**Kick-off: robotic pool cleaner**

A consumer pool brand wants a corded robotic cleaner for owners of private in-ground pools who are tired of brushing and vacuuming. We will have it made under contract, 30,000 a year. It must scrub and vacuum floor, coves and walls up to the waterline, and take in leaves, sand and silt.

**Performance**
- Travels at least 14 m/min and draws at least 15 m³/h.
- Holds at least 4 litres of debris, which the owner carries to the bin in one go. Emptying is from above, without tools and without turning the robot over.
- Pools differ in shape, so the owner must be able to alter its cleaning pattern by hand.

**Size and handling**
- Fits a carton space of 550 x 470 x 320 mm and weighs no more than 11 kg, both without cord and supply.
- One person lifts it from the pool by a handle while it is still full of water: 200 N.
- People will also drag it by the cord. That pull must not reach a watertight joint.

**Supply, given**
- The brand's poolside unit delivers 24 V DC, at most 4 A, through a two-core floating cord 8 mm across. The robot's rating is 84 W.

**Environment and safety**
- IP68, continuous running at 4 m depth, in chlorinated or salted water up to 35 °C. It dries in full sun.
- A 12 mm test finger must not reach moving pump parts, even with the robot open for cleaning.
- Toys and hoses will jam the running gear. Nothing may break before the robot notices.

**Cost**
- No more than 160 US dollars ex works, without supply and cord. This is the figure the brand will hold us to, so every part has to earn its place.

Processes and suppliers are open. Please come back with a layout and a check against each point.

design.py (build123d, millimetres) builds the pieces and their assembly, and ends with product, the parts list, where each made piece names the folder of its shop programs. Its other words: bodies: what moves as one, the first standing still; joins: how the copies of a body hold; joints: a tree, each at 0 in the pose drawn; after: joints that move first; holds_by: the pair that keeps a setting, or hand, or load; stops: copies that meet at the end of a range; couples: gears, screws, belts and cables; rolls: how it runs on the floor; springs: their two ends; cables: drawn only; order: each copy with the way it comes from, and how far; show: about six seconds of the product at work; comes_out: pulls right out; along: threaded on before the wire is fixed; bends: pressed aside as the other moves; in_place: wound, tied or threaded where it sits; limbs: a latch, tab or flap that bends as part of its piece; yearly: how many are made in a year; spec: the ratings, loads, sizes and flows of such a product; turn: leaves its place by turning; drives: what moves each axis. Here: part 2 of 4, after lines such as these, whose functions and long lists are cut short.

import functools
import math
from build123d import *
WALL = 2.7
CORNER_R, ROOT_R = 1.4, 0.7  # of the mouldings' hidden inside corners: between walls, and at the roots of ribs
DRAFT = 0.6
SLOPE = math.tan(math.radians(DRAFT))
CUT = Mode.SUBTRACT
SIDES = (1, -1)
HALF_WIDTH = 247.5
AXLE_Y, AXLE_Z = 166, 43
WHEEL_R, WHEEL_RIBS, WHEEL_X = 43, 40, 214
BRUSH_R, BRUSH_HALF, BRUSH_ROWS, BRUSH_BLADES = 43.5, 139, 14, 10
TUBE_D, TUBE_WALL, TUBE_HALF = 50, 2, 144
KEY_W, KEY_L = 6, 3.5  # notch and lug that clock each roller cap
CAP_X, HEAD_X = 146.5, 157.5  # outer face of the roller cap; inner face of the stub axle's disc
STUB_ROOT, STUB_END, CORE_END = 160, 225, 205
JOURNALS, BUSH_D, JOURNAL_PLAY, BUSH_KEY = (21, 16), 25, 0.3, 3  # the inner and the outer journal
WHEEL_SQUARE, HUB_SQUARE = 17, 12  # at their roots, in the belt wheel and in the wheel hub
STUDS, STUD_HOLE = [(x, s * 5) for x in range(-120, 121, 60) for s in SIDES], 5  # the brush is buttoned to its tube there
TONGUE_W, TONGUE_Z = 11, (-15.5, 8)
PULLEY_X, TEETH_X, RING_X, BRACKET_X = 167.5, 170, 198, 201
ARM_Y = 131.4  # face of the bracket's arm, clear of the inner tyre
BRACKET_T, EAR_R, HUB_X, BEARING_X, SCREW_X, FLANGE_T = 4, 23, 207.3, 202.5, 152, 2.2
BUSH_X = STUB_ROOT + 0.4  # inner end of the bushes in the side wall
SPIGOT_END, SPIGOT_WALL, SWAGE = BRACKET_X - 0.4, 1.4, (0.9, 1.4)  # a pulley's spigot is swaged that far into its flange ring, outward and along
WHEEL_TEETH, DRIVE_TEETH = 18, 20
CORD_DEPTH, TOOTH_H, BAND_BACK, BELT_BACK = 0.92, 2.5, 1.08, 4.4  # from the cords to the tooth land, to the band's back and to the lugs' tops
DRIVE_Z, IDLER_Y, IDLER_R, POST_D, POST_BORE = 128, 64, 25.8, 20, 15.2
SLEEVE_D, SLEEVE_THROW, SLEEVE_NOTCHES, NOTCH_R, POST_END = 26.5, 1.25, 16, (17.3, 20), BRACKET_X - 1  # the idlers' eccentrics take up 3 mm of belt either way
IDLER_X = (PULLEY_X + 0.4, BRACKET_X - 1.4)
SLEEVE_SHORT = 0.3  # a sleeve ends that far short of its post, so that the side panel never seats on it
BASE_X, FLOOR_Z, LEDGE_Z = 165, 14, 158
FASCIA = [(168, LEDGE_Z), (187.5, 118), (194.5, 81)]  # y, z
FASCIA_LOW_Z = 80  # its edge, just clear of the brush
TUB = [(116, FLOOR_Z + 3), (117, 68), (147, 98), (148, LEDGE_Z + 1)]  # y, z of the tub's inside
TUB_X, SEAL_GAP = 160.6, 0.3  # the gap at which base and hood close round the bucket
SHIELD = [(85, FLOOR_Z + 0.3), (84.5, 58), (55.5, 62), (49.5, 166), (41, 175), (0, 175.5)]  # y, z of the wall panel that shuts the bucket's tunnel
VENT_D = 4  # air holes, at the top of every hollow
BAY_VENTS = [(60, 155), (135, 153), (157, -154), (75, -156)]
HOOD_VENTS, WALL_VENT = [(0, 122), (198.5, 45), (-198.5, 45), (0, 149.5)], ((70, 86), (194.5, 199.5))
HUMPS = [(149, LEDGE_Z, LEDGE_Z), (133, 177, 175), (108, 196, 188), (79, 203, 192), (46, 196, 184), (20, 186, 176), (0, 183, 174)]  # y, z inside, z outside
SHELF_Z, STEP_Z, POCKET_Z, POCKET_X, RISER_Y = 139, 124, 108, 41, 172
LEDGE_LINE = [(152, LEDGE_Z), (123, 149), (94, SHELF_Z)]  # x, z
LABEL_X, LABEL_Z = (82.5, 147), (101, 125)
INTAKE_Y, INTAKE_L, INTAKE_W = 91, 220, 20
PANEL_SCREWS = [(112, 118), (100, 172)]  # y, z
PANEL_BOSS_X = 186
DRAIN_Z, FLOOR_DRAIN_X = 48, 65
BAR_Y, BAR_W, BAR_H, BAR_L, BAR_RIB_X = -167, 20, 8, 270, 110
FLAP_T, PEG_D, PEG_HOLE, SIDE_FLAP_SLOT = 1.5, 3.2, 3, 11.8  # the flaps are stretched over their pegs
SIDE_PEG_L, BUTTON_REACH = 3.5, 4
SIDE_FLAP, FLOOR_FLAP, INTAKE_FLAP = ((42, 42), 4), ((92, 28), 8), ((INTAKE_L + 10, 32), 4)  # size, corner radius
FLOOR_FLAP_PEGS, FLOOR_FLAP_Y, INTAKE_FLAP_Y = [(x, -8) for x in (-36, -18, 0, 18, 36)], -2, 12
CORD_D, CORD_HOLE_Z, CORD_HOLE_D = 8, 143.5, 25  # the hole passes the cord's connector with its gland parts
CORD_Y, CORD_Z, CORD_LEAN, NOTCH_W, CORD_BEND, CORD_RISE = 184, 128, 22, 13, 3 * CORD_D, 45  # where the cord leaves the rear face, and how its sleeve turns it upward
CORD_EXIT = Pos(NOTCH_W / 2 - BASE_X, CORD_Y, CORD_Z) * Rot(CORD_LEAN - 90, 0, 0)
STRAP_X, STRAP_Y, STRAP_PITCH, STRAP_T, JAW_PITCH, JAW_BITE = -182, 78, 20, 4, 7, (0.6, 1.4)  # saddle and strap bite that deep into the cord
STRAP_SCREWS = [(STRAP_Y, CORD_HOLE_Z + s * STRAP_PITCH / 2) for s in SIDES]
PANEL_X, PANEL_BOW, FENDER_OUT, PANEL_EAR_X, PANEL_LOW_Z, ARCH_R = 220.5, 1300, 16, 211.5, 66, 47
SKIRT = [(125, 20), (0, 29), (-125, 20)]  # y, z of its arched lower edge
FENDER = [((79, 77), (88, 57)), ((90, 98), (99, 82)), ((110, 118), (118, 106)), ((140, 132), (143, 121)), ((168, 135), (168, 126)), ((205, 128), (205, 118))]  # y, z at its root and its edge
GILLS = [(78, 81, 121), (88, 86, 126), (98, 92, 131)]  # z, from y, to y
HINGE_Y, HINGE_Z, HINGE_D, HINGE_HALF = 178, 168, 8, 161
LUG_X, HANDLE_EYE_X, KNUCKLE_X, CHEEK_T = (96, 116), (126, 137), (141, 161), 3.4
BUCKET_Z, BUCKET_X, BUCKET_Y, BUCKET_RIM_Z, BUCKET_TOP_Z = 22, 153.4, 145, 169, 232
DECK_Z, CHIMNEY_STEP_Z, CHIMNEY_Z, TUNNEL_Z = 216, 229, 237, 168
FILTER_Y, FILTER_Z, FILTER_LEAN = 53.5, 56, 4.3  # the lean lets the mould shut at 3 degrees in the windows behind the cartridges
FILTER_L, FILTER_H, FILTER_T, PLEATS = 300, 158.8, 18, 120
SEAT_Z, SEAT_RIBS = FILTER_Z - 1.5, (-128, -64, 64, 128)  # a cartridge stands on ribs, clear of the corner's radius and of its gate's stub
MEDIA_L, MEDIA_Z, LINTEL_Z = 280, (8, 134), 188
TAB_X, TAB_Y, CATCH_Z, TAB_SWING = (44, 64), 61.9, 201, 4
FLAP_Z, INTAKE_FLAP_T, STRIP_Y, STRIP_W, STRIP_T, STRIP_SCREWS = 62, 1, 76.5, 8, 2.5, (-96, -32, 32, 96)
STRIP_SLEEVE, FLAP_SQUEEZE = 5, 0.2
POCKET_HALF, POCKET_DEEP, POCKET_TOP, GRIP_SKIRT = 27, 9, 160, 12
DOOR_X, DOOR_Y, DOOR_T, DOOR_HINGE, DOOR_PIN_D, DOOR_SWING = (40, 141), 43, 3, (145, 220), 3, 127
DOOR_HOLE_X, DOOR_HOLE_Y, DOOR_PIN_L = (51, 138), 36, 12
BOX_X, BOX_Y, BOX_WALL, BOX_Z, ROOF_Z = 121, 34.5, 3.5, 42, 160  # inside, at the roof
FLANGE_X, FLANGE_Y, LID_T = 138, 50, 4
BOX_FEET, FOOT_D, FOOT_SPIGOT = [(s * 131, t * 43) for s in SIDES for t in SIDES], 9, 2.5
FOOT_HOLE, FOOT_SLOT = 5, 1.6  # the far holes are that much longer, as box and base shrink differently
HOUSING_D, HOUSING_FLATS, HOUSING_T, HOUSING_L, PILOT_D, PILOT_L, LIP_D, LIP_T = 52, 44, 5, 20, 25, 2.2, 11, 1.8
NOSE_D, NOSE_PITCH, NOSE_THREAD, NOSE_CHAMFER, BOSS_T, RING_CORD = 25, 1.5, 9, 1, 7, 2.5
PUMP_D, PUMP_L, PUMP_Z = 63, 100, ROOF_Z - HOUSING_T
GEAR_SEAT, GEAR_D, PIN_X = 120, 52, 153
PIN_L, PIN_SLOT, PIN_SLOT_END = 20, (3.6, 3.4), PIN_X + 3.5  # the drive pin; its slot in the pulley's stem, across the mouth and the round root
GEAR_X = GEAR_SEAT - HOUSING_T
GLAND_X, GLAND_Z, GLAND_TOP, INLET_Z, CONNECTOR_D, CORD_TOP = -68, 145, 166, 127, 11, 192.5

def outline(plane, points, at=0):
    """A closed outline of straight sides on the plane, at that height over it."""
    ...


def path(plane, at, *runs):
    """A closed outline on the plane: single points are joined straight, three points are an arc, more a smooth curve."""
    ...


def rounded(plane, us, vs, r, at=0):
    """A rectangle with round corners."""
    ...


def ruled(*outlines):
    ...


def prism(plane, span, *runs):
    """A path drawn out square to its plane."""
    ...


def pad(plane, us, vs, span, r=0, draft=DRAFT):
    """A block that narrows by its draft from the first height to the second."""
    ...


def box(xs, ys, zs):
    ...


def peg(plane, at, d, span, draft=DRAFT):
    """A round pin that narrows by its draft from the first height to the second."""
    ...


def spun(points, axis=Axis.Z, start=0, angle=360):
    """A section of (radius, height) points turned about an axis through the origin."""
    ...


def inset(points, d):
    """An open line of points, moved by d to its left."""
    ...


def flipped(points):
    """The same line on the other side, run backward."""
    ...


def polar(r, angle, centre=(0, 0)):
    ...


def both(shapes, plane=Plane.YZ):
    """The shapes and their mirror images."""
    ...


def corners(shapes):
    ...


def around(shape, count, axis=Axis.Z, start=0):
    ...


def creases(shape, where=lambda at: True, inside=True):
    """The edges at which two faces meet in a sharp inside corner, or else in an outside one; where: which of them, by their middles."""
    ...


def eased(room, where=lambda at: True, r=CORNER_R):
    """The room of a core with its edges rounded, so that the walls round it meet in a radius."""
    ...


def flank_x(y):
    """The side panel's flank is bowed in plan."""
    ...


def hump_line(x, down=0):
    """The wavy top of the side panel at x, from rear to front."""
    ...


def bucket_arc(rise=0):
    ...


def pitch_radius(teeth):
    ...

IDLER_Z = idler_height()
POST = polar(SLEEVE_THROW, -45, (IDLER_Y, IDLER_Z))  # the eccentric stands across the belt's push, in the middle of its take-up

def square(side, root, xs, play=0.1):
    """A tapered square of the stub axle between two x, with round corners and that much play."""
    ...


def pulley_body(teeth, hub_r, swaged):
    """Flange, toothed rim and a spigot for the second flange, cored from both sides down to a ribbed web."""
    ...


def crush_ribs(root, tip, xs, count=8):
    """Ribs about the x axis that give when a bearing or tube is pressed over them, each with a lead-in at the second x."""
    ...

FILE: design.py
def make_drive_pulley(swaged=True):
    stem, (mouth, root) = JOURNALS[0] / 2, [width / 2 for width in PIN_SLOT]
    with BuildPart() as pulley:
        add(pulley_body(DRIVE_TEETH, stem, swaged))
        # Stem that runs in a bush in the base's wall, and journal for the 6801 bearing
        add([spun([(0, PIN_X - 5), (stem - 0.8, PIN_X - 5), (stem - 0.2, PIN_X - 4.2), (stem, PULLEY_X), (0, PULLEY_X)], Axis.X),
             spun([(0, BRACKET_X - 1), (6.9, BRACKET_X - 1), (6.9, BEARING_X), (5.97, BEARING_X), (5.97, BEARING_X + 5), (5.5, BEARING_X + 5.6), (0, BEARING_X + 5.6)], Axis.X)])
        add(crush_ribs(5.5, 6.1, (BEARING_X - 1, BEARING_X + 4.8)))
        # The bore stands clear of the gearmotor's shaft all round: only the drive pin couples them, in a slot with a round root
        add(spun([(0, PIN_X - 6), (6.9, PIN_X - 6), (6.35, BRACKET_X - 5), (3.3, BRACKET_X - 2), (3.1, 215), (0, 215)], Axis.X), mode=CUT)
        add(prism(Plane.XZ, (-stem - 1, stem + 1), (PIN_X - 6, -mouth), [(PIN_SLOT_END - root, -root), (PIN_SLOT_END, 0), (PIN_SLOT_END - root, root)], (PIN_X - 6, mouth)), mode=CUT)
    return pulley.part


def make_idler():
    (x0, x1), hub = IDLER_X, SLEEVE_D / 2 + 2.5
    mid = (x0 + x1) / 2
    with BuildPart() as idler:
        with BuildSketch(Plane.XY):
            bore = [(x, (SLEEVE_D + JOURNAL_PLAY) / 2 - (x - PULLEY_X) * SLOPE) for x in (x1, x0 + 0.6)]
            Polygon((x0, hub - 1.8), (x0, hub), (mid - 1.3, hub + 0.2), (mid - 1.3, IDLER_R - 2.8), (x0, IDLER_R - 2.6), (x0, IDLER_R - 0.2), (mid, IDLER_R), (x1, IDLER_R - 0.2),
                    (x1, IDLER_R - 2.6), (mid + 1.3, IDLER_R - 2.8), (mid + 1.3, hub + 0.2), (x1, hub), *bore, align=None)
        revolve(axis=Axis.X)
        fillet(creases(idler.part), CORNER_R)
    return idler.part


def make_idler_sleeve():
    """The idler's bearing, eccentric on its post. Turned notch by notch on the base's lug, it tensions the belt"""
    with BuildPart() as sleeve:
        with BuildSketch(Plane.YZ.offset(BASE_X)):
            Circle(NOTCH_R[1])
            with PolarLocations(NOTCH_R[1], SLEEVE_NOTCHES):
                Rectangle(2 * (NOTCH_R[1] - NOTCH_R[0]), BUSH_KEY + 0.2, mode=CUT)
        extrude(amount=PULLEY_X - BASE_X)
        add(peg(Plane.YZ, (0, SLEEVE_THROW), SLEEVE_D, (PULLEY_X, POST_END - SLEEVE_SHORT)))
        chamfer(sleeve.edges().filter_by(GeomType.CIRCLE).sort_by(Axis.X)[-1], 0.5)
        add(peg(Plane.YZ, (0, 0), POST_D + JOURNAL_PLAY, (BASE_X - 1, POST_END + 1)), mode=CUT)
    return sleeve.part


# ---------------------------------------------------------------- axles, rollers and wheels
def roller_screw_pilot():
    return peg(Plane.XY, (SCREW_X, 0), 4.1, (21, TONGUE_Z[1] - 1))


def make_stub_axle():
    with BuildPart() as stub:
        # Disc, inner journal, square of the belt wheel, outer journal, square of the wheel hub
        add([peg(Plane.YZ, (0, 0), 42, (HEAD_X, STUB_ROOT), 0), peg(Plane.YZ, (0, 0), JOURNALS[0], (STUB_ROOT, PULLEY_X), 0), square(WHEEL_SQUARE, PULLEY_X, (PULLEY_X, SPIGOT_END), 0),
             peg(Plane.YZ, (0, 0), JOURNALS[1], (SPIGOT_END, HUB_X), 0), square(HUB_SQUARE, HUB_X, (HUB_X, STUB_END), 0)])
        chamfer(stub.faces().sort_by(Axis.X)[-1].edges(), 0.6)
        # Groove for the roller's tongue, open downward, and the boss of its screw
        top, face = TONGUE_Z[1] - (HEAD_X + 2 - CAP_X) * SLOPE, CAP_X + 0.4
        add(both([pad(Plane.YZ, (TONGUE_W / 2 + 0.1, TONGUE_W / 2 + 3.3), (-17.5, top + 3), (HEAD_X + 1, face))], Plane.XZ))
        add(pad(Plane.YZ, (-TONGUE_W / 2 - 1, TONGUE_W / 2 + 1), (top, top + 3), (HEAD_X + 1, face)))
        add(pad(Plane.YZ, (-5.3, 5.3), (top + 1, 20.2), (HEAD_X + 1, face)))
        add([roller_screw_pilot(), pad(Plane.YZ, (-3.2, 3.2), (11.5, 18), (STUB_ROOT + 1, HEAD_X + 0.1), 1)], mode=CUT)
        # Cored from the head; pilot of the wheel screw
        add([peg(Plane.YZ, (0, 0), 4.3, (STUB_END, CORE_END - 1)), peg(Plane.YZ, (0, 0), TONGUE_W, (HEAD_X - 1, CORE_END))], mode=CUT)
    return stub.part


def bush_seat(xs):
    """The hole for a bush, about the x axis, with the notch for its key."""
    return peg(Plane.YZ, (0, 0), BUSH_D, xs, 0) + pad(Plane.YZ, (-BUSH_KEY / 2 - 0.1, BUSH_KEY / 2 + 0.1), (0, BUSH_D / 2 + 1.7), xs, draft=0)


def axle_bush(journal, start, wall, end):
    """A flanged wear bush, pressed into the base and keyed there; the axle turns in it."""
    r, bore = BUSH_D / 2 + 0.045, (journal + JOURNAL_PLAY) / 2 - 0.03
    tip, mouth = r - (wall - start - 0.4) * SLOPE, bore + (end - start - 0.3) * SLOPE
    with BuildPart() as bush:
        with BuildSketch(Plane.XY):
            Polygon((end, mouth), (end, r + 3), (wall, r + 3), (wall, r), (start + 0.4, tip), (start, r - 0.4), (start, bore + 0.3), (start + 0.3, bore), align=None)
        revolve(axis=Axis.X)
        add(pad(Plane.YZ, (-BUSH_KEY / 2, BUSH_KEY / 2), (r - 0.5, r + 1.4), (wall, start + 0.8)))
    return bush.part


def make_inner_bush():
    return axle_bush(JOURNALS[0], BUSH_X, BASE_X, PULLEY_X - 0.3)


def make_outer_bush():
    return axle_bush(JOURNALS[1], BRACKET_X - 0.1, BRACKET_X + BRACKET_T, HUB_X - 0.4)


HUB_SKIN = [(32.5, WHEEL_X), (32.25, 232), (27, 240), (23.4, 243), (23.3, HALF_WIDTH - 1.5)]  # radius, x


def hub_inside():
    """All that lies inside the middle of the hub's wall."""
    return spun([(0, WHEEL_X - 1), (31, WHEEL_X - 1), (31, 231.5), (25.5, 239.5), (22, 240.5), (22, STUB_END + 1.5), (0, STUB_END + 1.5)], Axis.X)


def make_wheel_hub():
    with BuildPart() as hub:
        with BuildSketch(Plane.XY):
            inside = [(21, HALF_WIDTH - 1.5), (20.7, STUB_END + 3), (0, STUB_END + 3), (0, HUB_X), (10, HUB_X), (10.2, STUB_END), (23.3, STUB_END), (23.5, 238), (25, 238), (29.6, 231), (29.9, WHEEL_X)]
            Polygon(*[(x, r) for r, x in HUB_SKIN + inside], align=None)
        revolve(axis=Axis.X)
        add(around(pad(Plane.YZ, (-1.1, 1.1), (9, 32), (239, WHEEL_X + 1)) & hub_inside(), 8, Axis.X, 22.5))
        fillet(creases(hub.part, lambda at: WHEEL_X + 2 < at.X < 239), ROOT_R)
        add([square(HUB_SQUARE, HUB_X, (HUB_X - 1, STUB_END)), peg(Plane.YZ, (0, 0), 5.4, (STUB_END - 1, STUB_END + 4), 0)], mode=CUT)
    return hub.part


def make_wheel_tread():
    def ribs(x):
        r, step = 36 - (x - WHEEL_X) * SLOPE, 360 / WHEEL_RIBS
        return outline(Plane.YZ, [polar(r + up, (k + aside) * step) for k in range(WHEEL_RIBS) for up, aside in ((0, -0.38), (8, -0.06), (8, 0.06), (0, 0.38))], x)
    with BuildPart() as tread:
        add(ruled(ribs(WHEEL_X - 1), ribs(HALF_WIDTH)))
        add(spun([(0, WHEEL_X), (WHEEL_R - 2, WHEEL_X), (WHEEL_R, WHEEL_X + 2.5), (WHEEL_R - 0.3, 232), (WHEEL_R - 2, 236), (37, 239.5), (31, 242), (0, 242)], Axis.X), mode=Mode.INTERSECT)
        # Smooth nose
        add(spun([(0, 236), (35, 236), (32.5, 241.5), (28.5, 245.8), (26, HALF_WIDTH), (0, HALF_WIDTH)], Axis.X))
        add(spun([(0, WHEEL_X - 1), (HUB_SKIN[0][0], WHEEL_X - 1), *HUB_SKIN, (21, HALF_WIDTH - 1.5), (21.6, HALF_WIDTH + 0.5), (0, HALF_WIDTH + 0.5)], Axis.X), mode=CUT)
    return tread.part


def make_roller_tube():
    with BuildPart() as tube:
        with BuildSketch(Plane.YZ):
            Circle(TUBE_D / 2)
            Circle(TUBE_D / 2 - TUBE_WALL, mode=CUT)
        extrude(amount=TUBE_HALF, both=True)
        with BuildSketch(Plane.XY):
            with Locations([(s * TUBE_HALF, 0) for s in SIDES]):
                SlotCenterToCenter(2 * KEY_L, KEY_W)
            with Locations(STUDS):
                Circle(STUD_HOLE / 2)
        extrude(amount=TUBE_D, mode=CUT)
    return tube.part


def tongue_hole():
    return peg(Plane.XY, (SCREW_X, 0), 5.6, (TONGUE_Z[0] - 1, TONGUE_Z[1] + 1))


def tongue_core(grow):
    """The hollow in the tongue's root, that much larger."""
    return pad(Plane.YZ, (-2.9 - grow, 2.9 + grow), (TONGUE_Z[0] + 2.6 - grow, TONGUE_Z[1] - 2.6 + grow), (TUBE_HALF - 1, CAP_X + grow), 1)


def make_roller_cap():
    bore, plug = TUBE_D / 2 - TUBE_WALL, TUBE_D / 2 - TUBE_WALL - 0.5
    with BuildPart() as cap:
        with BuildSketch(Plane.XY):
            Polygon((CAP_X, 0), (CAP_X, 25.5), (TUBE_HALF, 25.5), (TUBE_HALF, plug), (TUBE_HALF - 12, plug - 0.14), (TUBE_HALF - 14, plug - 0.6),
                    (TUBE_HALF - 14, plug - 1.9), (TUBE_HALF, plug - 2.1), (TUBE_HALF, 0), align=None)
        revolve(axis=Axis.X)
        # The plug clears the narrowest bore that the pipe comes with, 45.2; its ribs give, and centre it in any
        add(crush_ribs(plug - 0.4, bore + 0.05, (TUBE_HALF + 1, TUBE_HALF - 12), 6))
        add(around(pad(Plane.YZ, (-1, 1), (7, plug - 1), (TUBE_HALF + 1, TUBE_HALF - 8)), 2, Axis.X, 90))
        fillet(creases(cap.part, lambda at: math.hypot(at.Y, at.Z) < plug - 1.8), 1)
        # Lug that turns the tube
        add(pad(Plane.YZ, (0.05 - KEY_W / 2, KEY_W / 2 - 0.05), (plug - 1, TUBE_D / 2 - 0.2), (TUBE_HALF + 1, TUBE_HALF - KEY_L)))
        # Tongue, with the locking screw through it
        add(pad(Plane.YZ, (-TONGUE_W / 2, TONGUE_W / 2), TONGUE_Z, (CAP_X - 1, HEAD_X - 0.2)))
        add([tongue_hole(), tongue_core(0)], mode=CUT)
        # Holes that let the tube flood
        add(around(peg(Plane.YZ, (0, 17), 6, (TUBE_HALF - 1, CAP_X + 1), 0), 4, Axis.X, 45), mode=CUT)
    return cap.part


def make_brush():
    """A finned mat that is wrapped round the tube and buttoned to it on both sides of its seam."""
    root, length, step = TUBE_D / 2 + 2.4, 2 * BRUSH_HALF / BRUSH_BLADES, 360 / BRUSH_ROWS
    row = prism(Plane.YZ, (-BRUSH_HALF, BRUSH_HALF), (-1.15, root - 1), (1.15, root - 1), (0.6, BRUSH_R), (-0.6, BRUSH_R))
    slit = prism(Plane.XZ, (-2, 2), (-0.65, BRUSH_R - 13), (0.65, BRUSH_R - 13), (0.85, BRUSH_R + 1), (-0.85, BRUSH_R + 1))
    row = row.cut(*[Pos(k * length - BRUSH_HALF, 0, 0) * slit for k in range(1, BRUSH_BLADES)])
    # The teeth between the rows are pointed, so that they draw out of the jaws
    tooth = prism(Plane.YZ, (-0.8, 0.8), (-5.5, root - 1.6), (5.5, root - 1.6), (5.5, root), (0.6, 38.5), (-0.6, 38.5), (-5.5, root))
    neck, catch = STUD_HOLE / 2 + 0.05, TUBE_D / 2 - TUBE_WALL - 1.2
    stud = spun([(0, TUBE_D / 2 + 0.5), (neck, TUBE_D / 2 + 0.5), (neck, catch), (neck + 0.7, catch), (neck - 0.8, catch - 2.5), (0, catch - 2.5)])
    with BuildPart() as brush:
        with BuildSketch(Plane.YZ):
            Circle(root)
            Circle(TUBE_D / 2 - 0.1, mode=CUT)
            Rectangle(1, TUBE_D, align=(Align.CENTER, Align.MIN), mode=CUT)
        extrude(amount=BRUSH_HALF, both=True)
        teeth = [Pos((k + 0.5) * length / 2 - BRUSH_HALF, 0, 0) * copy for k in range(2 * BRUSH_BLADES) for copy in around(tooth, BRUSH_ROWS, Axis.X)[1:]]
        add([*around(row, BRUSH_ROWS, Axis.X, step / 2), *teeth, *(Pos(*at, 0) * stud for at in STUDS)])
    return brush.part


# ---------------------------------------------------------------- base and side panels
def taper(low, high):
    """All between two upright planes at +-x, given as (x, z) at a low and a high place."""
    return prism(Plane.XZ, (-260, 260), low, high, *flipped([low, high]))


def tub_x(z):
    return TUB_X + (z - TUB[0][1]) * SLOPE


def tub_room(grow=0):
    side = inset(TUB, -grow)
    side = [(side[0][0], TUB[0][1] - grow), *side[1:]]
    return prism(Plane.YZ, (-170, 170), *side, *flipped(side)) & taper((tub_x(0) + grow, 0), (tub_x(220) + grow, 220))


def upper_room():
    """Between the side walls, above the ledge."""
    return prism(Plane.XZ, (-160, 160), *[(s * tub_x(z), z) for s, z in ((1, LEDGE_Z), (1, 220), (-1, 220), (-1, LEDGE_Z))])


SHIELD_X = BASE_X - (tub_x(BUCKET_Z) - BUCKET_X - SEAL_GAP)  # its outer face


def shield(depth=0):
    """The side wall steps in to shut the end of the bucket's tunnel: all that lies that deep under its inner face."""
    def side(x):
        half = inset(SHIELD, depth - (x - SHIELD_X) * SLOPE * bool(depth))
        half = [(half[0][0], SHIELD[0][1] + depth - (x - SHIELD_X) * SLOPE * bool(depth)), *half[1:-1], (0, half[-1][1])]
        return outline(Plane.YZ, half + flipped(half[:-1]), x)
    if depth == WALL:
        return ruled(side(SHIELD_X), side(BASE_X + 1))
    return ruled(side(150), side(BASE_X - 0.5 + depth)) - bucket_taper(-SEAL_GAP - depth)


def fascia_line(depth):
    """The rear face's arc from top to bottom, that deep under the skin."""
    return inset(FASCIA, -depth)


def ledge_cutter(down):
    """All above the front ledge, which dips under the hood's nose."""
    line = [(x, z - down) for x, z in LEDGE_LINE]
    return prism(Plane.XZ, (140, 260), (line[0][0] + 30, line[0][1] + 9), *line, *flipped(line), (-line[0][0] - 30, line[0][1] + 9), (0, 240))


def step_cutter(grow):
    """The step in the front face, into which the hood's lip dips."""
    line = [(96 + 2 * grow, SHELF_Z + 1), (58 + grow / 3, STEP_Z - grow)]
    front = prism(Plane.YZ, (-150, 150), (-RISER_Y + 0.4 + grow, STEP_Z - 6), (-RISER_Y + 0.7 + grow, SHELF_Z + 5), (-230, SHELF_Z + 5), (-230, STEP_Z - 6))
    return ruled(outline(Plane.XZ, line + flipped(line), 165), outline(Plane.XZ, [(x, z - 0.5) for x, z in line + flipped(line)], 205)) & front


def finger_pocket(grow):
    return pad(Plane.XZ, (-POCKET_X - grow, POCKET_X + grow), (POCKET_Z - grow - 0.3, STEP_Z + 12), (205, RISER_Y - 0.3 - grow), 8 + grow) & box((-60, 60), (-220, -150), (90, STEP_Z - WALL + grow))


def latch_well(grow):
    """The well behind the step, in which the button's hook hangs."""
    side = [(-RISER_Y + 2.9, POCKET_Z), (-RISER_Y + 2.7, STEP_Z - WALL), (-RISER_Y - 0.6, SHELF_Z + 2), (-151.2, SHELF_Z + 2), (-151.6, POCKET_Z)]
    if grow:
        side = [(-RISER_Y - 1, POCKET_Z - grow), (-RISER_Y - 3.5, SHELF_Z + 2), (-148, SHELF_Z + 2), (-148, POCKET_Z - grow)]
    return prism(Plane.YZ, (-40, 40), *side) & taper((26.6 + grow, 100), (27.2 + grow, 150))


def roller_bay(depth):
    """The rear bay over the roller, open downward, where the walls are that thick."""
    tub, arc = inset(TUB, -depth), fascia_line(depth)
    top = LEDGE_Z - depth
    bay = prism(Plane.YZ, (-170, 170), (tub[0][0] - 0.3, 0), *tub[1:3], (tub[3][0], 170), (arc[0][0] - 7, 170), arc, (arc[2][0] + 0.05, FASCIA_LOW_Z), (230, FASCIA_LOW_Z), (230, 0))
    return bay & box((-170, 170), (0, 240), (0, top)) & taper((BASE_X - depth, 14), (BASE_X - depth - 1.6, LEDGE_Z + 4))


def front_bay(depth):
    return roller_bay(depth).mirror(Plane.XZ).cut(ledge_cutter(depth), step_cutter(depth), finger_pocket(depth), latch_well(depth))


def floor_ribs():
    """Collars of the intakes, ribs, and posts of the motor box"""
    top = TUB[0][1]
    return [*(pad(Plane.XY, (-INTAKE_L / 2 - 2.4, INTAKE_L / 2 + 2.4), (s * INTAKE_Y - INTAKE_W / 2 - 2.4, s * INTAKE_Y + INTAKE_W / 2 + 2.4), (top - 1, BUCKET_Z), 8) for s in SIDES),
            *(pad(Plane.XY, (-BUCKET_X - 2, BUCKET_X + 2), (y - 1, y + 1), (top - 1, top + 4)) for y in (-60, -28, 28, 60)),
            *corners([pad(Plane.XY, (100, BUCKET_X + 2), (INTAKE_Y - INTAKE_W / 2 - 2.2, INTAKE_Y - INTAKE_W / 2 + 0.2), (top - 1, BUCKET_Z))]),
            *(peg(Plane.XY, at, FOOT_D, (BOX_Z - LID_T, top - 1), -DRAFT) for at in BOX_FEET)]


@functools.cache
def base_rooms():
    """The tub between its shields, and both roller bays, with their ribs left standing; the front pair of ribs grip the trim bar."""
    shields = both([shield()])
    tub = eased(tub_room().cut(*shields), lambda at: at.Z < LEDGE_Z).cut(*floor_ribs())
    rib = pad(Plane.XY, (BAR_RIB_X - 1.4, BAR_RIB_X + 1.4), (149, 200), (LEDGE_Z, POCKET_Z - WALL - BAR_H + 2))
    notch = pad(Plane.XY, (-150, 150), (BAR_Y - BAR_W / 2 + 0.2, BAR_Y + BAR_W / 2 - 0.2), (85, POCKET_Z - WALL))
    rear, front = roller_bay(WALL).cut(*both([rib])), front_bay(WALL).cut(*both([rib.mirror(Plane.XZ) - notch]))
    return (eased(tub, lambda at: abs(at.Z - TUB[0][1]) < 0.01, ROOT_R), upper_room().cut(*shields), eased(rear, lambda at: at.Z > FLOOR_Z + 1 and at.Y < 229),
            eased(front, lambda at: at.Z > FLOOR_Z + 1 and at.Y > -229 and (abs(at.X) > 100 or at.Y > -161) and abs(abs(at.X) - BAR_RIB_X) > 1))


def between_ears():
    return taper((BRACKET_X + 0.5, 0), (BRACKET_X - 0.25, 72))


def bracket():
    """The outer bracket of a wheel hub, on a hollow arm inside the belt's loop."""
    z0, z1 = AXLE_Z - 19, AXLE_Z + 19
    arm = ruled(outline(Plane.YZ, [(100, z0), (ARM_Y, z0), (ARM_Y + 0.5, z1), (100, z1)], BASE_X - 1), outline(Plane.YZ, [(100.5, z0 + 0.5), (ARM_Y, z0 + 0.5), (ARM_Y + 0.5, z1 - 0.5), (100.5, z1 - 0.5)], BRACKET_X + BRACKET_T))
    ear = prism(Plane.YZ, (BRACKET_X - 1, BRACKET_X + BRACKET_T), (ARM_Y - 1.6, z0 + 0.5), [polar(EAR_R, a, (AXLE_Y, AXLE_Z)) for a in (-96, 0, 96)], (ARM_Y - 1.6, z1 - 0.5))
    ear -= between_ears()
    return (arm + ear) - eased(pad(Plane.YZ, (103, ARM_Y - 2.6), (z0 + 3, z1 - 3), (BRACKET_X + BRACKET_T + 1, BASE_X)), lambda at: at.X < BRACKET_X)


def hinge_plate(xs):
    points = [(166, LEDGE_Z - 1.5), (169, 172), (174, 178), (182, 178), (186.5, 173), (186.5, 164), (177.3, 142), (175.5, 142), (168, LEDGE_Z - 1.5)]
    return ruled(*[Wire.make_polygon([(x + way * (y - 166) * SLOPE, y, z) for y, z in points]) for x, way in zip(xs, SIDES)])


def cord_notch():
    """The cord's way through side wall and rear face, open to the side: the side panel shuts it on the sleeve."""
    at_wall = CORD_EXIT * pad(Plane.XY, (-2 * NOTCH_W, NOTCH_W / 2), (-NOTCH_W / 2, NOTCH_W / 2), (-WALL - 1, 1), NOTCH_W / 2 - 0.1, 0)
    behind = prism(Plane.YZ, (-170, -159.5), (138, CORD_Z - 14), (200, CORD_Z - 14), (200, CORD_Z + 10), (138, CORD_Z + 10)) & prism(Plane.YZ, (-170, -150), fascia_line(WALL), (130, 81), (130, LEDGE_Z))
    return at_wall + behind

def wall_holes():
    """Seats of the bushes, screw holes, drain slots and hinge bores."""
    axle = Pos(0, AXLE_Y, AXLE_Z)
    return [*corners([axle * bush_seat((159, 210)), *(peg(Plane.YZ, at, 5.1, (PANEL_BOSS_X + 1, 159)) for at in PANEL_SCREWS),
                      *(pad(Plane.YZ, (y, y + 4), (DRAIN_Z - 14, DRAIN_Z + 14), (170, 153), 1.9) for y in (5, 12)), pad(Plane.YZ, *WALL_VENT, (170, 159), 2)]),
            *both([peg(Plane.YZ, (HINGE_Y, HINGE_Z), HINGE_D + 0.2, (LUG_X[0] - CHEEK_T - 1.4, KNUCKLE_X[1] + 5), 0)]),
            Pos(0, 0, DRIVE_Z) * bush_seat((170, 153)), peg(Plane.YZ, (0, CORD_HOLE_Z), CORD_HOLE_D, (-170, -153), 0), cord_notch(),
            *(peg(Plane.YZ, at, 2.9, (STRAP_X, STRAP_X + 14.5)) for at in STRAP_SCREWS)]


def cord_saddle():
    """Three jaws between two rails and the bosses of the strap's screws, on the left wall"""
    wall, reach, side = 1 - BASE_X, JAW_PITCH + 1.2, CORD_D / 2 + 0.3
    jaws = [pad(Plane.YZ, (STRAP_Y + k * JAW_PITCH - 1.2, STRAP_Y + k * JAW_PITCH + 1.2), (CORD_HOLE_Z - side - 1, CORD_HOLE_Z + side + 1), (wall, STRAP_X + CORD_D - JAW_BITE[0])) for k in (-1, 0, 1)]
    rails = [pad(Plane.YZ, (STRAP_Y - reach, STRAP_Y + reach), (CORD_HOLE_Z + s * side, CORD_HOLE_Z + s * (side + 2.4)), (wall, STRAP_X)) for s in SIDES]
    return [*jaws, *rails, *(peg(Plane.YZ, at, 8.4, (wall, STRAP_X)) for at in STRAP_SCREWS)]


def idler_post():
    """A hollow post, and the lug that holds the eccentric sleeve on it."""
    r, bore, root, less = POST_D / 2, POST_BORE / 2, BASE_X - 1, (POST_END - BASE_X) * SLOPE
    post = spun([(bore - less, root), (r, root), (r - less, POST_END - 0.5), (r - less - 0.5, POST_END), (bore + 0.4, POST_END), (bore, POST_END - 0.5)], Axis.X)
    return [post, pad(Plane.YZ, (NOTCH_R[0] + 0.3, NOTCH_R[1] + 2), (-BUSH_KEY / 2, BUSH_KEY / 2), (BASE_X - 1, PULLEY_X - 0.3))]


def bay_vents():
    return both([peg(Plane.XY, at, VENT_D, (LEDGE_Z + 1, SHELF_Z - WALL - 1), 0) for at in BAY_VENTS])


def intakes(top):
    return [pad(Plane.XY, (-INTAKE_L / 2, INTAKE_L / 2), (s * INTAKE_Y - INTAKE_W / 2, s * INTAKE_Y + INTAKE_W / 2), (FLOOR_Z - 1, top), 6) for s in SIDES]


def floor_buttons():
    """Pegs with a cross bar, over which the floor flaps are buttoned, and the windows through which the core forms the bars."""
    catch = FLOOR_Z - FLAP_T
    barb = [(BUTTON_REACH, catch), (BUTTON_REACH, catch - 0.9), (1.2, FLOOR_Z - 3)]
    stem = peg(Plane.XY, (0, 0), PEG_D, (FLOOR_Z + 4, FLOOR_Z - 3), 0)
    bar = prism(Plane.XZ, (-1, 1), *barb, *flipped(barb))
    button, window = (stem & box((-3, 3), (-3, 3), (0, FLOOR_Z + 1))) + bar, box((-BUTTON_REACH - 1, BUTTON_REACH + 1), (-1.1, 1.1), (catch, FLOOR_Z + 4)) - stem
    places = [Pos(s * FLOOR_DRAIN_X + x, FLOOR_FLAP_Y + y, 0) for s in SIDES for x, y in FLOOR_FLAP_PEGS]
    return [place * button for place in places], [place * half for place in places for half in window.solids()]


def make_base():
    ear = [polar(25, a, (AXLE_Y, AXLE_Z)) for a in (-8, -50, -84)]
    rear = [(HUMPS[0][0], LEDGE_Z), FASCIA, ear, (122, FLOOR_Z)]
    front = [flipped(run) if isinstance(run, list) else (-run[0], run[1]) for run in reversed(rear)]
    tub_face = prism(Plane.YZ, (-170, 170), (-151.2, 130), (-150.5, 180), (-260, 180), (-260, 130))
    with BuildPart() as base:
        add(prism(Plane.YZ, (-BASE_X, BASE_X), *rear[1:], *front[:-1], hump_line(BASE_X)[::-1]))
        add([*base_rooms(), *both([eased(shield(WALL), lambda at: at.X < BASE_X)])], mode=CUT)
        # Front face: ledge, step, finger pocket, latch well and two label fields
        strike = prism(Plane.YZ, (-29.5, 29.5), (-RISER_Y + 2, STEP_Z - 2), (-RISER_Y, STEP_Z - 2), (-RISER_Y - 3, SHELF_Z + 2), (-RISER_Y + 2, SHELF_Z + 2))
        add([ledge_cutter(0) & tub_face, step_cutter(0) - strike, finger_pocket(0), latch_well(0), pad(Plane.XZ, (-26.8, 26.8), (POCKET_Z, STEP_Z - WALL), (180, 167), draft=0)], mode=CUT)
        under_labels = prism(Plane.YZ, (-170, 170), flipped(fascia_line(1)), (-150, LEDGE_Z), (-150, 80))
        add(both([pad(Plane.XZ, LABEL_X, LABEL_Z, (200, 175), 3) - under_labels]), mode=CUT)
        # Gill ribs on the step, and the two tabs that guard the latch
        gills = [(x, 180.5, STEP_Z - 1) for x in range(-35, 36, 5)] + [(s * x, 177.5, STEP_Z + (x - 58) * 0.42 - 1.5) for x in (62, 69, 76) for s in SIDES]
        add([pad(Plane.XZ, (x - 1.05, x + 1.05), (z, SHELF_Z + 1), (RISER_Y - 2, 190)) & prism(Plane.YZ, (-90, 90), (-RISER_Y + 1.5, STEP_Z - 2), (-RISER_Y + (1.5 if abs(x) > 28 else -1.5), SHELF_Z), (-y + 2, SHELF_Z), (-y, SHELF_Z - 2), (-y - 2.5, STEP_Z - 2)) for x, y, z in gills])
        add(both([prism(Plane.XZ, (148.1, 150.6), (9, LEDGE_Z - 1), (47, LEDGE_Z - 1), (46, 166), (41, 171), (11, 171), (9.5, 169))]))
        # Hinge plates, and the pads on which hood and handle land
        add(both([hinge_plate(xs) for xs in [(x, x + CHEEK_T) for x in (LUG_X[0] - CHEEK_T - 0.4, KNUCKLE_X[0], KNUCKLE_X[1] - CHEEK_T)]]))
        landing = [(167, LEDGE_Z), (189, LEDGE_Z), (189, LEDGE_Z - 3), (181, 134), (179.3, 134), (168, LEDGE_Z - 2)]
        add(both([ruled(*[Wire.make_polygon([(x + way * (half - (y - 166) * SLOPE), y, z) for y, z in landing]) for way in SIDES])
                  for x, half in ((LUG_X[0] + 0.8, 2.2), (LUG_X[1] - 1.7, 1.8), (HANDLE_EYE_X[1] - 3, 1.8))]))
        # Side walls: hub brackets, idler posts, bosses of the panel screws, peg of the drain flap, boss of the drive's bush, saddle of the cord
        add(corners([ruled(rounded(Plane.XY, (BASE_X, 170), (ARM_Y + 0.2, 200), 0, 70), rounded(Plane.XY, (BASE_X - 0.65, 170), (ARM_Y - 0.3, 200), 0, 10))]), mode=CUT)
        add(corners([bracket(), *(Pos(0, *POST) * shape for shape in idler_post()), *(peg(Plane.YZ, at, 9.6, (BASE_X - 1, PANEL_BOSS_X)) for at in PANEL_SCREWS)]))
        add([*both([pad(Plane.YZ, (-1.9, 1.9), (DRAIN_Z - 6.3, DRAIN_Z + 6.3), (SHIELD_X - 1, SHIELD_X + SIDE_PEG_L), 1.8, 0)]), peg(Plane.YZ, (0, DRIVE_Z), BUSH_D + 8, (SHIELD_X - 1, BASE_X)), *cord_saddle()])
        # Roots of the brackets' arms and of the panel screws' bosses
        fillet(creases(base.part, lambda at: abs(abs(at.X) - BASE_X) < 0.01 and 94 < abs(at.Y) < 120), CORNER_R)
        add([*wall_holes(), *bay_vents()], mode=CUT)
        # Floor: intakes, pilots in the motor box's posts, drain slots and their pegs
        top = TUB[0][1]
        buttons, windows = floor_buttons()
        add([*buttons, peg(Plane.XY, (0, 0), 7, (FLOOR_Z + 1, FLOOR_Z - 3))])
        add([*windows, *intakes(BUCKET_Z + 1)], mode=CUT)
        add([peg(Plane.XY, at, 3.5, (BOX_Z - LID_T, FLOOR_Z + 2)) for at in BOX_FEET] + both([pad(Plane.XY, (FLOOR_DRAIN_X - 40, FLOOR_DRAIN_X + 40), (-2, 6), (top + 1, FLOOR_Z - 1), 3.5)]), mode=CUT)
    return base.part


def panel_section(x, depth, low):
    """The side panel's outline at x, that deep under its skin."""
    less = depth + (x - BASE_X) * SLOPE
    arc = fascia_line(less)
    arc[0] = (arc[0][0] + (0.62 * (arc[0][1] - LEDGE_Z + less)), LEDGE_Z - less)
    wave = hump_line(x, depth)
    wave[0], wave[-1] = ((s * (HUMPS[0][0] - less * 0.4), LEDGE_Z - less) for s in SIDES)
    foot = (arc[2][0] + 1.5, low)
    return path(Plane.YZ, x, arc, foot, (-foot[0], low), flipped(arc), wave[::-1])


def bow(out):
    """All that lies inside the flank, moved out that far."""
    return prism(Plane.XY, (0, 220), (100, -215), [(flank_x(y) + out, y) for y in (-215, 0, 215)], (100, 215))


def panel_relief(depth):
    """The bowed flank, and the fender that stands out from it."""
    def fender(x):
        shares = [(x + depth * 0.9 - flank_x(root[0])) / FENDER_OUT for root, edge in FENDER]
        line = [(a[0] + (b[0] - a[0]) * s, a[1] + (b[1] - a[1]) * s) for (a, b), s in zip(FENDER, shares)]
        line = [(inset(line, -depth * 0.7)[0][0], line[0][1] - depth * 0.7), *inset(line, -depth * 0.7)[1:]]
        return path(Plane.YZ, x, line, (line[-1][0], 2), (-line[-1][0], 2), flipped(line))
    return bow(-depth) + (ruled(fender(198), fender(242)) & bow(FENDER_OUT - depth))


def wheel_arch(grow):
    r = ARCH_R + grow
    def side(x):
        d = (x - PANEL_EAR_X) * SLOPE * 2
        return path(Plane.YZ, x, (220, 70 + grow + d), [polar(r + d, a, (AXLE_Y, AXLE_Z)) for a in (60, 120, 180)], (AXLE_Y - r - d, -5), (220, -5))
    return both([ruled(side(PANEL_EAR_X - grow), side(245))], Plane.XZ)


def panel_body(depth):
    solid = ruled(panel_section(BASE_X - bool(depth), depth, FLOOR_Z + 1 - depth), panel_section(241, depth, FLOOR_Z + 1 - depth))
    return (solid & panel_relief(depth)).cut(*wheel_arch(depth))


def under_panel():
    """Cut away under the skirt, and round the ears so that the inner wheels show."""
    ear = [polar(EAR_R + 0.5, a, (AXLE_Y, AXLE_Z)) for a in (-10, -55, -95)]
    rear = [(220, 0), (220, PANEL_LOW_Z), (191.2, PANEL_LOW_Z)]
    return [prism(Plane.YZ, (160, 250), *rear, ear, SKIRT, flipped(ear), *flipped(rear)),
            *both([prism(Plane.YZ, (160, PANEL_EAR_X - WALL), (220, PANEL_LOW_Z), (180, PANEL_LOW_Z), (180, 0), (220, 0))], Plane.XZ)]


def make_side_panel():
    with BuildPart() as bosses:
        add(both([peg(Plane.YZ, at, 9, (PANEL_BOSS_X, 238), -DRAFT) for at in PANEL_SCREWS], Plane.XZ))
        # Finned spigots, which locate the panel in the base's idler posts and steady these, and rings that keep sleeves and idlers on
        bore, shoulder = POST_BORE / 2, POST_END + 0.1
        fin = [(225, 0), (225, 14), (shoulder, 14), (shoulder, bore - 0.03), (POST_END - 12, bore - 0.16), (POST_END - 14.5, bore - 1.4), (POST_END - 14.5, 0)]
        fins = prism(Plane.XZ, (-2, 2), *fin) & pad(Plane.YZ, (-1.3, 1.3), (-1, 16), (226, 180)) & (spun([(0, 180), (bore - 0.24, 180), (bore - 0.03, shoulder), (20, shoulder), (20, 226), (0, 226)], Axis.X))
        ring = spun([(13, shoulder), (15, shoulder), (15.3, 225), (12.7, 225)], Axis.X)
        add(both([Pos(0, *POST) * shape for shape in (ring, *around(fins, 4, Axis.X))], Plane.XZ))
        # Seat of the 6801 drive bearing
        add(Pos(0, 0, DRIVE_Z) * spun([(11, BEARING_X - 0.6), (13, BEARING_X - 0.6), (13.3, 225), (9.5, 225), (9.7, BEARING_X + 5), (10.53, BEARING_X + 5), (10.53, BEARING_X)], Axis.X))
        add([Pos(0, 0, DRIVE_Z) * rib for rib in crush_ribs(11, 10.4, (BEARING_X + 6, BEARING_X + 0.2))])
        add(panel_body(1.2), mode=Mode.INTERSECT)
    with BuildPart() as panel:
        add(panel_body(0))
        # Blends along the rim, across the ledges' ends and round the fender
        rim = panel.edges().filter_by(lambda e: (e @ 0.5).Z > 140 and ((e @ 0.5).X > 200 or (e @ 0.5).X > BASE_X + 5 and abs((e @ 0.5).Y) > HUMPS[0][0] + 10))
        fender = panel.edges().filter_by(lambda e: (e @ 0.5).X > flank_x((e @ 0.5).Y) + 5 and (e @ 0.5).Z > (50 if abs((e @ 0.5).Y) < 1 else 90))
        fillet(rim + fender, 3)
        add([eased(panel_body(WALL), lambda at: at.X > BASE_X and at.Z > FLOOR_Z), *under_panel()], mode=CUT)
        add(bosses.part)
        # Radii at the roots of fins, rings and bearing seat
        fillet(creases(panel.part, lambda at: math.hypot(abs(at.Y) - POST[0], at.Z - POST[1]) < 16 and at.X > POST_END + 0.2), ROOT_R)
        fillet(creases(panel.part, lambda at: 13 < math.hypot(at.Y, at.Z - DRIVE_Z) < 14 and at.X > BEARING_X + 10), CORNER_R)
        # Rib that keeps the drain flap on its peg
        add(pad(Plane.YZ, (-7, 7), (DRAIN_Z - 1.5, DRAIN_Z + 1.5), (PANEL_X + FENDER_OUT - 1.2, SHIELD_X + SIDE_PEG_L + 0.4)))
        add(both([*(peg(Plane.YZ, at, 3.5, (PANEL_BOSS_X, 213)) for at in PANEL_SCREWS), peg(Plane.YZ, (AXLE_Y, AXLE_Z), 29, (220, 200))], Plane.XZ), mode=CUT)
        # Three gills in each fender
        add(both([pad(Plane.YZ, (y0, y1), (z - 2.2, z + 2.2), (240, 208), 2, 0.8) for z, y0, y1 in GILLS], Plane.XZ), mode=CUT)
        # Scoops under the rim, the outer two with an air hole
        scoops = [[(-30, 151), (0, 146), (30, 151)], [(30, 151), (0, 153), (-30, 151)]], [[(36, 156), (50, 151.5), (72, 160)], [(72, 160), (50, 162), (36, 156)]]
        middle, outer = (prism(Plane.YZ, (212, 225), *scoop) - bow(-1.1) for scoop in scoops)
        add([middle, *both([outer, peg(Plane.YZ, (48, 157), 7, (225, 212))], Plane.XZ)], mode=CUT)
    return panel.part


def make_side_float():
    """It fills the front of the drive side's panel above the belt, and lifts against gearmotor and belt drive"""
    def side(x):
        less = (x - BASE_X) * 2 * SLOPE
        clear = WALL + 1 + less
        face = flipped(inset([(168, LEDGE_Z - 2), FASCIA[1], (191, IDLER_Z + 1 + less)], -clear))
        wave = flipped(hump_line(x, clear)[:len(HUMPS) - 1])[::-1]
        over_pulley = [polar(pitch_radius(DRIVE_TEETH) + BELT_BACK + 3 + less, a, (0, DRIVE_Z)) for a in (121 + less, 142, 162)]
        over_idler = [polar(IDLER_R + SLEEVE_THROW + 2 + less, a, (-IDLER_Y, IDLER_Z)) for a in (60, 120, 180 - less)]
        return path(Plane.YZ, x, face, [(wave[0][0], face[2][1]), *wave[1:]], over_pulley, over_idler)
    with BuildPart() as float_:
        add(ruled(side(BASE_X + 0.5), side(PANEL_X - WALL)))
        add(bow(-WALL - 1), mode=Mode.INTERSECT)
        add([peg(Plane.YZ, (-y, z), 9.2, (BASE_X, PANEL_X)) for y, z in PANEL_SCREWS], mode=CUT)
    return float_.part


def make_trim_bar():
    with BuildPart() as bar:
        Box(BAR_L, BAR_W, BAR_H)
    return bar.part


def make_side_drain_flap():
    with BuildPart() as flap:
        with BuildSketch():
            RectangleRounded(*SIDE_FLAP[0], SIDE_FLAP[1])
            SlotOverall(SIDE_FLAP_SLOT, PEG_HOLE, rotation=90, mode=CUT)
        extrude(amount=FLAP_T)
    return flap.part


def make_floor_drain_flap():
    with BuildPart() as flap:
        with BuildSketch():
            RectangleRounded(*FLOOR_FLAP[0], FLOOR_FLAP[1])
            with Locations(FLOOR_FLAP_PEGS):
                Circle(PEG_HOLE / 2, mode=CUT)
        extrude(amount=FLAP_T)
    return flap.part


# ---------------------------------------------------------------- bucket and filters
def tunnel_y(z):
    """The leaning face on which a cartridge seals."""
    return FILTER_Y - (z - FILTER_Z) * math.tan(math.radians(FILTER_LEAN))


BUCKET_SIDE = [(112, BUCKET_Z), (113.5, 69.5), (143.8, 99.8), (BUCKET_Y, BUCKET_RIM_Z)]  # y, z
CREST = [(-92, BUCKET_RIM_Z - 3), (92, BUCKET_RIM_Z - 3), (82, 184), (-82, 184)]  # x, z


def bucket_taper(less):
    return taper((BUCKET_X - less - 10 * SLOPE, BUCKET_Z - 10), (BUCKET_X - less + 230 * SLOPE, BUCKET_Z + 230))


def intake_mouth(grow=0):
    half_l, half_w = INTAKE_L / 2 + grow, INTAKE_W / 2 + grow
    return pad(Plane.XY, (-half_l, half_l), (INTAKE_Y - half_w, INTAKE_Y + half_w), (FLAP_Z, BUCKET_Z - 1), 6, -DRAFT)


def ledge_cores(grow):
    ends = [-BUCKET_X, *STRIP_SCREWS, BUCKET_X]
    return [pad(Plane.XY, (a + 3.5 - grow, b - 3.5 + grow), (FILTER_Y + FILTER_T + 3 - grow, INTAKE_Y - 13.1 + grow), (SEAT_Z - WALL - 1, FLAP_Z - WALL + grow)) for a, b in zip(ends, ends[1:])]


def latch_pocket(grow):
    """The pocket in the bucket's face, open downward, that much larger."""
    back = BUCKET_Y - POCKET_DEEP - grow
    return pad(Plane.XY, (-POCKET_HALF - grow, POCKET_HALF + grow), (back, 160), (80, POCKET_TOP + grow))


def make_bucket():
    floor, lip, deck = BUCKET_Z + WALL, FILTER_Y + FILTER_T + 0.5, DECK_Z - WALL
    side = inset(BUCKET_SIDE, WALL)
    well = [(tunnel_y(DECK_Z), DECK_Z), (tunnel_y(SEAT_Z), SEAT_Z), (lip, SEAT_Z), (lip + 0.2, FLAP_Z), (INTAKE_Y - 10.5, FLAP_Z),
            (INTAKE_Y - 10, floor), (side[0][0], floor), *side[1:], (side[3][0] + 1.4, 250)]
    tunnel = [(INTAKE_Y - 12.6, BUCKET_Z - 1), (INTAKE_Y - 13, SEAT_Z - WALL), (tunnel_y(SEAT_Z - WALL) - WALL, SEAT_Z - WALL)]
    arch = [(tunnel_y(TUNNEL_Z - 8) - WALL, TUNNEL_Z - 8), (37, TUNNEL_Z)]
    with BuildPart() as bucket:
        add(prism(Plane.YZ, (-160, 160), *BUCKET_SIDE[:3], bucket_arc()[::-1], *flipped(BUCKET_SIDE[:3])))
        add(bucket_taper(0), mode=Mode.INTERSECT)
        # Rims along the arches of the end walls, turned down over their middles as grips
        add(both([prism(Plane.YZ, (BUCKET_X + 1, 160.5), bucket_arc(), bucket_arc(-3)[::-1]) & box((0, 170), (-112, 112), (0, 250))]))
        skirt = pad(Plane.XY, (158.3, 160.5), (-72, 72), (BUCKET_TOP_Z, BUCKET_RIM_Z + 20))
        add(both([skirt & prism(Plane.YZ, (150, 170), bucket_arc(-1), bucket_arc(-GRIP_SKIRT)[::-1])]))
        # Two wells, in which the intake channels and the backs of the latch pockets stand, and the clean tunnel over the motor box
        channel = pad(Plane.XY, (-INTAKE_L / 2 - 3, INTAKE_L / 2 + 3), (INTAKE_Y - 13, INTAKE_Y + INTAKE_W / 2 + 3), (floor - 1, FLAP_Z), 2)
        wells = (prism(Plane.YZ, (-160, 160), *well, *flipped(well)) & bucket_taper(WALL)).cut(*both([channel, latch_pocket(WALL)], Plane.XZ))
        add(eased(wells, lambda at: at.Z < 240), mode=CUT)
        add(eased(prism(Plane.YZ, (-170, 170), *tunnel, *arch, *flipped(tunnel + arch)), lambda at: abs(at.X) < 1 and at.Z > BUCKET_Z), mode=CUT)
        add(both([pad(Plane.XY, (x - 1, x + 1), (FILTER_Y - 1, lip + 1), (SEAT_Z - 1, FILTER_Z)) for x in SEAT_RIBS], Plane.XZ))
        room = [(tunnel_y(z) - WALL, z) for z in (TUNNEL_Z - 10, deck)]
        add(eased(prism(Plane.YZ, (-160, 160), *room, *flipped(room)) & taper((152.6, TUNNEL_Z - 11), (151.9, DECK_Z)), lambda at: at.Z > TUNNEL_Z), mode=CUT)
        # Windows behind the cartridges
        add(both([box((5, MEDIA_L / 2 - 2), (-60, 60), (FILTER_Z + 10, LINTEL_Z))]), mode=CUT)
        # Raised middles of the front and rear walls, and the pocket behind the latch
        add(both([prism(Plane.XZ, (135, 150), *CREST) & prism(Plane.YZ, (-100, 100), (-BUCKET_Y + 0.1, 167), (-BUCKET_Y - 0.1, 185), (-BUCKET_Y + 2.5, 185), (-BUCKET_Y + 2.8, 167))], Plane.XZ))
        add(both([eased(latch_pocket(0), lambda at: at.Y < BUCKET_Y + 10 and at.Z > 81)], Plane.XZ), mode=CUT)
        # Intake channels; beside each a ledge, cored from below between the bosses of the flap's screws
        add(both([intake_mouth(), *(eased(core, lambda at: at.Z > SEAT_Z - WALL, ROOT_R) for core in ledge_cores(0)), *(peg(Plane.XY, (x, STRIP_Y), 2.35, (FLAP_Z, FLAP_Z - 7)) for x in STRIP_SCREWS)], Plane.XZ), mode=CUT)
        # Chimney, door openings and door lugs
        add(spun([(0, 200), (35.7, 200), (36, deck), (36, DECK_Z), (35.8, CHIMNEY_STEP_Z), (34.2, CHIMNEY_STEP_Z), (33.6, CHIMNEY_Z), (0, CHIMNEY_Z)]))
        fillet(creases(bucket.part, lambda at: math.hypot(at.X, at.Y) < 36.1), CORNER_R)
        add(spun([(0, 199), (34, 199), (33.3, 201), (33, 224), (31.8, 226), (31.6, CHIMNEY_Z + 1), (0, CHIMNEY_Z + 1)]), mode=CUT)
        add(both([pad(Plane.XY, DOOR_HOLE_X, (-DOOR_HOLE_Y, DOOR_HOLE_Y), (DECK_Z + 1, deck - 1), 3)]), mode=CUT)
        hx, hz = DOOR_HINGE
        add(corners([prism(Plane.XZ, (-41, -38), (hx - 3.8, DECK_Z - 1), (hx + 3.8, DECK_Z - 1), [polar(3.7, a, DOOR_HINGE) for a in (0, 90, 180)]) & prism(Plane.YZ, (130, 160), (38, DECK_Z - 1), (41, DECK_Z - 1), (40.88, hz + 4), (38.12, hz + 4))]))
        add(both([peg(Plane.XZ, DOOR_HINGE, DOOR_PIN_D - 0.08, (-43, 43), 0)]), mode=CUT)
    return bucket.part


def make_intake_flap():
    """It is clamped on the cartridge's side, and opens toward the wide part of the well."""
    with BuildPart() as flap:
        with BuildSketch():
            with Locations((0, INTAKE_FLAP_Y)):
                RectangleRounded(*INTAKE_FLAP[0], INTAKE_FLAP[1])
            with Locations([(x, 0) for x in STRIP_SCREWS]):
                Circle(STRIP_SLEEVE / 2, mode=CUT)
        extrude(amount=INTAKE_FLAP_T)
    return flap.part


def make_flap_strip():
    """Its sleeves pass the flap and seat on the ledge, so that the rubber is squeezed by a fifth"""
    under = INTAKE_FLAP_T - FLAP_SQUEEZE
    with BuildPart() as strip:
        add(pad(Plane.XY, (-INTAKE_FLAP[0][0] / 2, INTAKE_FLAP[0][0] / 2), (-STRIP_W / 2, STRIP_W / 2), (under, under + STRIP_T), INTAKE_FLAP[1] - 1))
        add([peg(Plane.XY, (x, 0), STRIP_SLEEVE, (under, 0)) for x in STRIP_SCREWS])
        add([peg(Plane.XY, (x, 0), 3.1, (-1, under + STRIP_T + 1), 0) for x in STRIP_SCREWS], mode=CUT)
    return strip.part


def make_filter_door():
    top, (hx, hz) = DECK_Z + DOOR_T, DOOR_HINGE
    mid = sum(DOOR_HOLE_X) / 2
    with BuildPart() as door:
        with BuildSketch(Plane.XY.offset(DECK_Z)):
            half = [(DOOR_X[0], 0), (DOOR_X[0], 22), (TAB_X[0] - 4, 34), (TAB_X[0], DOOR_Y), (DOOR_X[1], DOOR_Y)]
            Polygon(*half[1:], *[(x, -y) for x, y in half[:0:-1]], align=None)
        extrude(amount=DOOR_T)
        # Four closed panes round a stud, through which the tunnel's air leaves
        panes = [(mid + sx * 22, sy * 18.5) for sx in SIDES for sy in SIDES]
        with BuildSketch(Plane.XY.offset(top)):
            with Locations(panes):
                Rectangle(41, 33)
        extrude(amount=-0.8, mode=CUT)
        add(peg(Plane.XY, (mid, 0), 8, (top - 1, top + 1.2), 10))
        add(peg(Plane.XY, (mid, 0), VENT_D, (top + 2, DECK_Z - 1), 0), mode=CUT)
        # Finger lug beside the chimney, with its gusset
        add([pad(Plane.XY, (DOOR_X[0], DOOR_X[0] + 2.4), (-9, 9), (top - 1, CHIMNEY_STEP_Z + 3)),
             prism(Plane.XZ, (-1, 1), (DOOR_X[0] + 1, top - 1), (DOOR_X[0] + 8, top - 1), (DOOR_X[0] + 3, CHIMNEY_STEP_Z), (DOOR_X[0] + 1, CHIMNEY_STEP_Z))])
        # Latch tabs that reach over the cartridges and hook on their beads
        arm = [(DOOR_Y - 1, DECK_Z), (TAB_Y - 0.6, DECK_Z), (TAB_Y - 0.2, CATCH_Z), (TAB_Y - 0.9, CATCH_Z), (TAB_Y - 0.9, CATCH_Z - 1), (TAB_Y + 0.8, CATCH_Z - 4),
               (TAB_Y + 4, CATCH_Z - 5), (TAB_Y + 4, CATCH_Z - 3.4), (TAB_Y + 1.6, CATCH_Z - 2), (TAB_Y + 1.2, top - 1), (TAB_Y, top), (DOOR_Y - 1, top)]
        add(both([prism(Plane.YZ, TAB_X, *arm)], Plane.XZ))
        add(both([prism(Plane.XZ, (-37.7, -28), (DOOR_X[1] - 1, DECK_Z), (hx, DECK_Z + 0.4), [polar(3.6, a, DOOR_HINGE) for a in (-90, 10, 110)], (DOOR_X[1] - 1, top))], Plane.XZ))
        add(peg(Plane.XZ, DOOR_HINGE, DOOR_PIN_D + 0.3, (-40, 40), 0), mode=CUT)
    return door.part


def media_pocket(grow, span):
    return pad(Plane.XZ, (-MEDIA_L / 2 - grow, MEDIA_L / 2 + grow), (MEDIA_Z[0] - grow, MEDIA_Z[1] + grow), span)


def make_cartridge_frame():
    """Drawn upright, its sealing face at y = 0."""
    half, mid, high = FILTER_L / 2, sum(MEDIA_Z) / 2, MEDIA_Z[1] - MEDIA_Z[0]
    with BuildPart() as frame:
        add(pad(Plane.XZ, (-half, half), (0, FILTER_H), (0, -FILTER_T), 2))
        add(eased(media_pocket(0.2, (-FILTER_T, -2)), lambda at: at.Y < FILTER_T - 1, ROOT_R), mode=CUT)
        add(eased(pad(Plane.XZ, (-half + 2, half - 2), (2, FILTER_H - 2), (0, -FILTER_T + 2)) - media_pocket(2.2, (-FILTER_T, 1)), lambda at: at.Y > 1, 1), mode=CUT)
        # Eight windows leave a star of ribs behind the pleats
        with BuildSketch(Plane.XZ.offset(1)):
            with Locations((0, mid)):
                Rectangle(MEDIA_L - 8, high - 8)
                for angle in (0, 90, math.degrees(math.atan2(high, MEDIA_L)), -math.degrees(math.atan2(high, MEDIA_L))):
                    Rectangle(2 * MEDIA_L, 6, rotation=angle, mode=CUT)
                Circle(16, mode=CUT)
        extrude(amount=-4, mode=CUT)
        # Beads for the doors' tabs
        z = (CATCH_Z + 0.15 - FILTER_Z) / math.cos(math.radians(FILTER_LEAN)) - (FILTER_T + 1) * math.tan(math.radians(FILTER_LEAN))
        add(both([prism(Plane.YZ, (TAB_X[0] + 2, TAB_X[1] - 2), (FILTER_T - 1, z), (FILTER_T + 0.85, z), (FILTER_T + 0.85, z + 0.8), (FILTER_T, z + 3), (FILTER_T - 1, z + 3))]))
        # Finger ledges under them, and air holes into the groove behind
        add(both([pad(Plane.XZ, (TAB_X[0] + 4, TAB_X[1] - 4), (MEDIA_Z[1] + 1, MEDIA_Z[1] + 3), (1 - FILTER_T, -FILTER_T - 5))]))
        add(both([peg(Plane.XZ, (half - 10, FILTER_H - 2.5 - VENT_D / 2), VENT_D, (3 - FILTER_T, -FILTER_T - 1), 0)]), mode=CUT)
        # Noses that hook under the lintels of the bucket's windows while the tabs hold the frame in
        z = (LINTEL_Z - 0.2 - FILTER_Z) / math.cos(math.radians(FILTER_LEAN))
        add(both([prism(Plane.YZ, TAB_X, (1, z), (-1.3, z), (-1.3, z - 0.7), (0, z - 1.9), (1, z - 1.9))]))
    return frame.part


def make_filter_media():
    with BuildPart() as media:
        with BuildSketch(Plane.XY.offset(MEDIA_Z[0])):
            folds = [((k / PLEATS - 1) * MEDIA_L / 2, 2 if k % 2 else FILTER_T - 3.8) for k in range(2 * PLEATS + 1)]
            Polygon(*folds, *[(x, y + 3.3) for x, y in folds[::-1]], align=None)
        extrude(amount=MEDIA_Z[1] - MEDIA_Z[0])
    return media.part


# ---------------------------------------------------------------- motor box
ROOF_TOP = ROOF_Z + BOX_WALL
MOUNTS = [Pos(GEAR_X, 0, DRIVE_Z) * Rot(0, 90, 0), Pos(0, 0, PUMP_Z)]  # the motors' faces


def box_body(grow, low=BOX_Z):
    wide = grow + (ROOF_Z - low) * SLOPE
    return pad(Plane.XY, (-BOX_X - wide, BOX_X + wide), (-BOX_Y - wide, BOX_Y + wide), (low, ROOF_Z + grow), 7 + wide)


def seal_line(grow, z):
    """Middle line of the lid's O-ring, under the box's wall."""
    wide = BOX_WALL / 2 + 1.4 + grow
    return rounded(Plane.XY, (-BOX_X - wide, BOX_X + wide), (-BOX_Y - wide, BOX_Y + wide), 7 + wide, z)


def nose_hole():
    """The hole for a seal housing's nose, with the seat of its O-ring, which is squeezed by a fifth."""
    hole, seat, end = NOSE_D / 2 + 0.1, NOSE_D / 2 + 0.8 * RING_CORD, HOUSING_T + BOSS_T
    return spun([(0, HOUSING_T - 1), (hole, HOUSING_T - 1), (hole, HOUSING_T + 2), (seat, HOUSING_T + 2), (seat, end - 1), (seat + 0.5, end), (0, end)])


def connector_key(grow):
    return box((CONNECTOR_D / 2 - 1 - grow, CONNECTOR_D), (-0.8 - grow, 0.8 + grow), (0, GLAND_Z - INLET_Z - 1 + 10 * grow))


def foot_holes():
    """For the screws that hold the box on the base's posts: round on the drive side, slotted at the far end."""
    span, r = (BOX_Z - LID_T - 1, BOX_Z + LID_T + 1), FOOT_HOLE / 2
    return [peg(Plane.XY, (x, y), FOOT_HOLE, span, 0) if x > 0 else pad(Plane.XY, (x - r - FOOT_SLOT / 2, x + r + FOOT_SLOT / 2), (y - r, y + r), span, r, 0) for x, y in BOX_FEET]
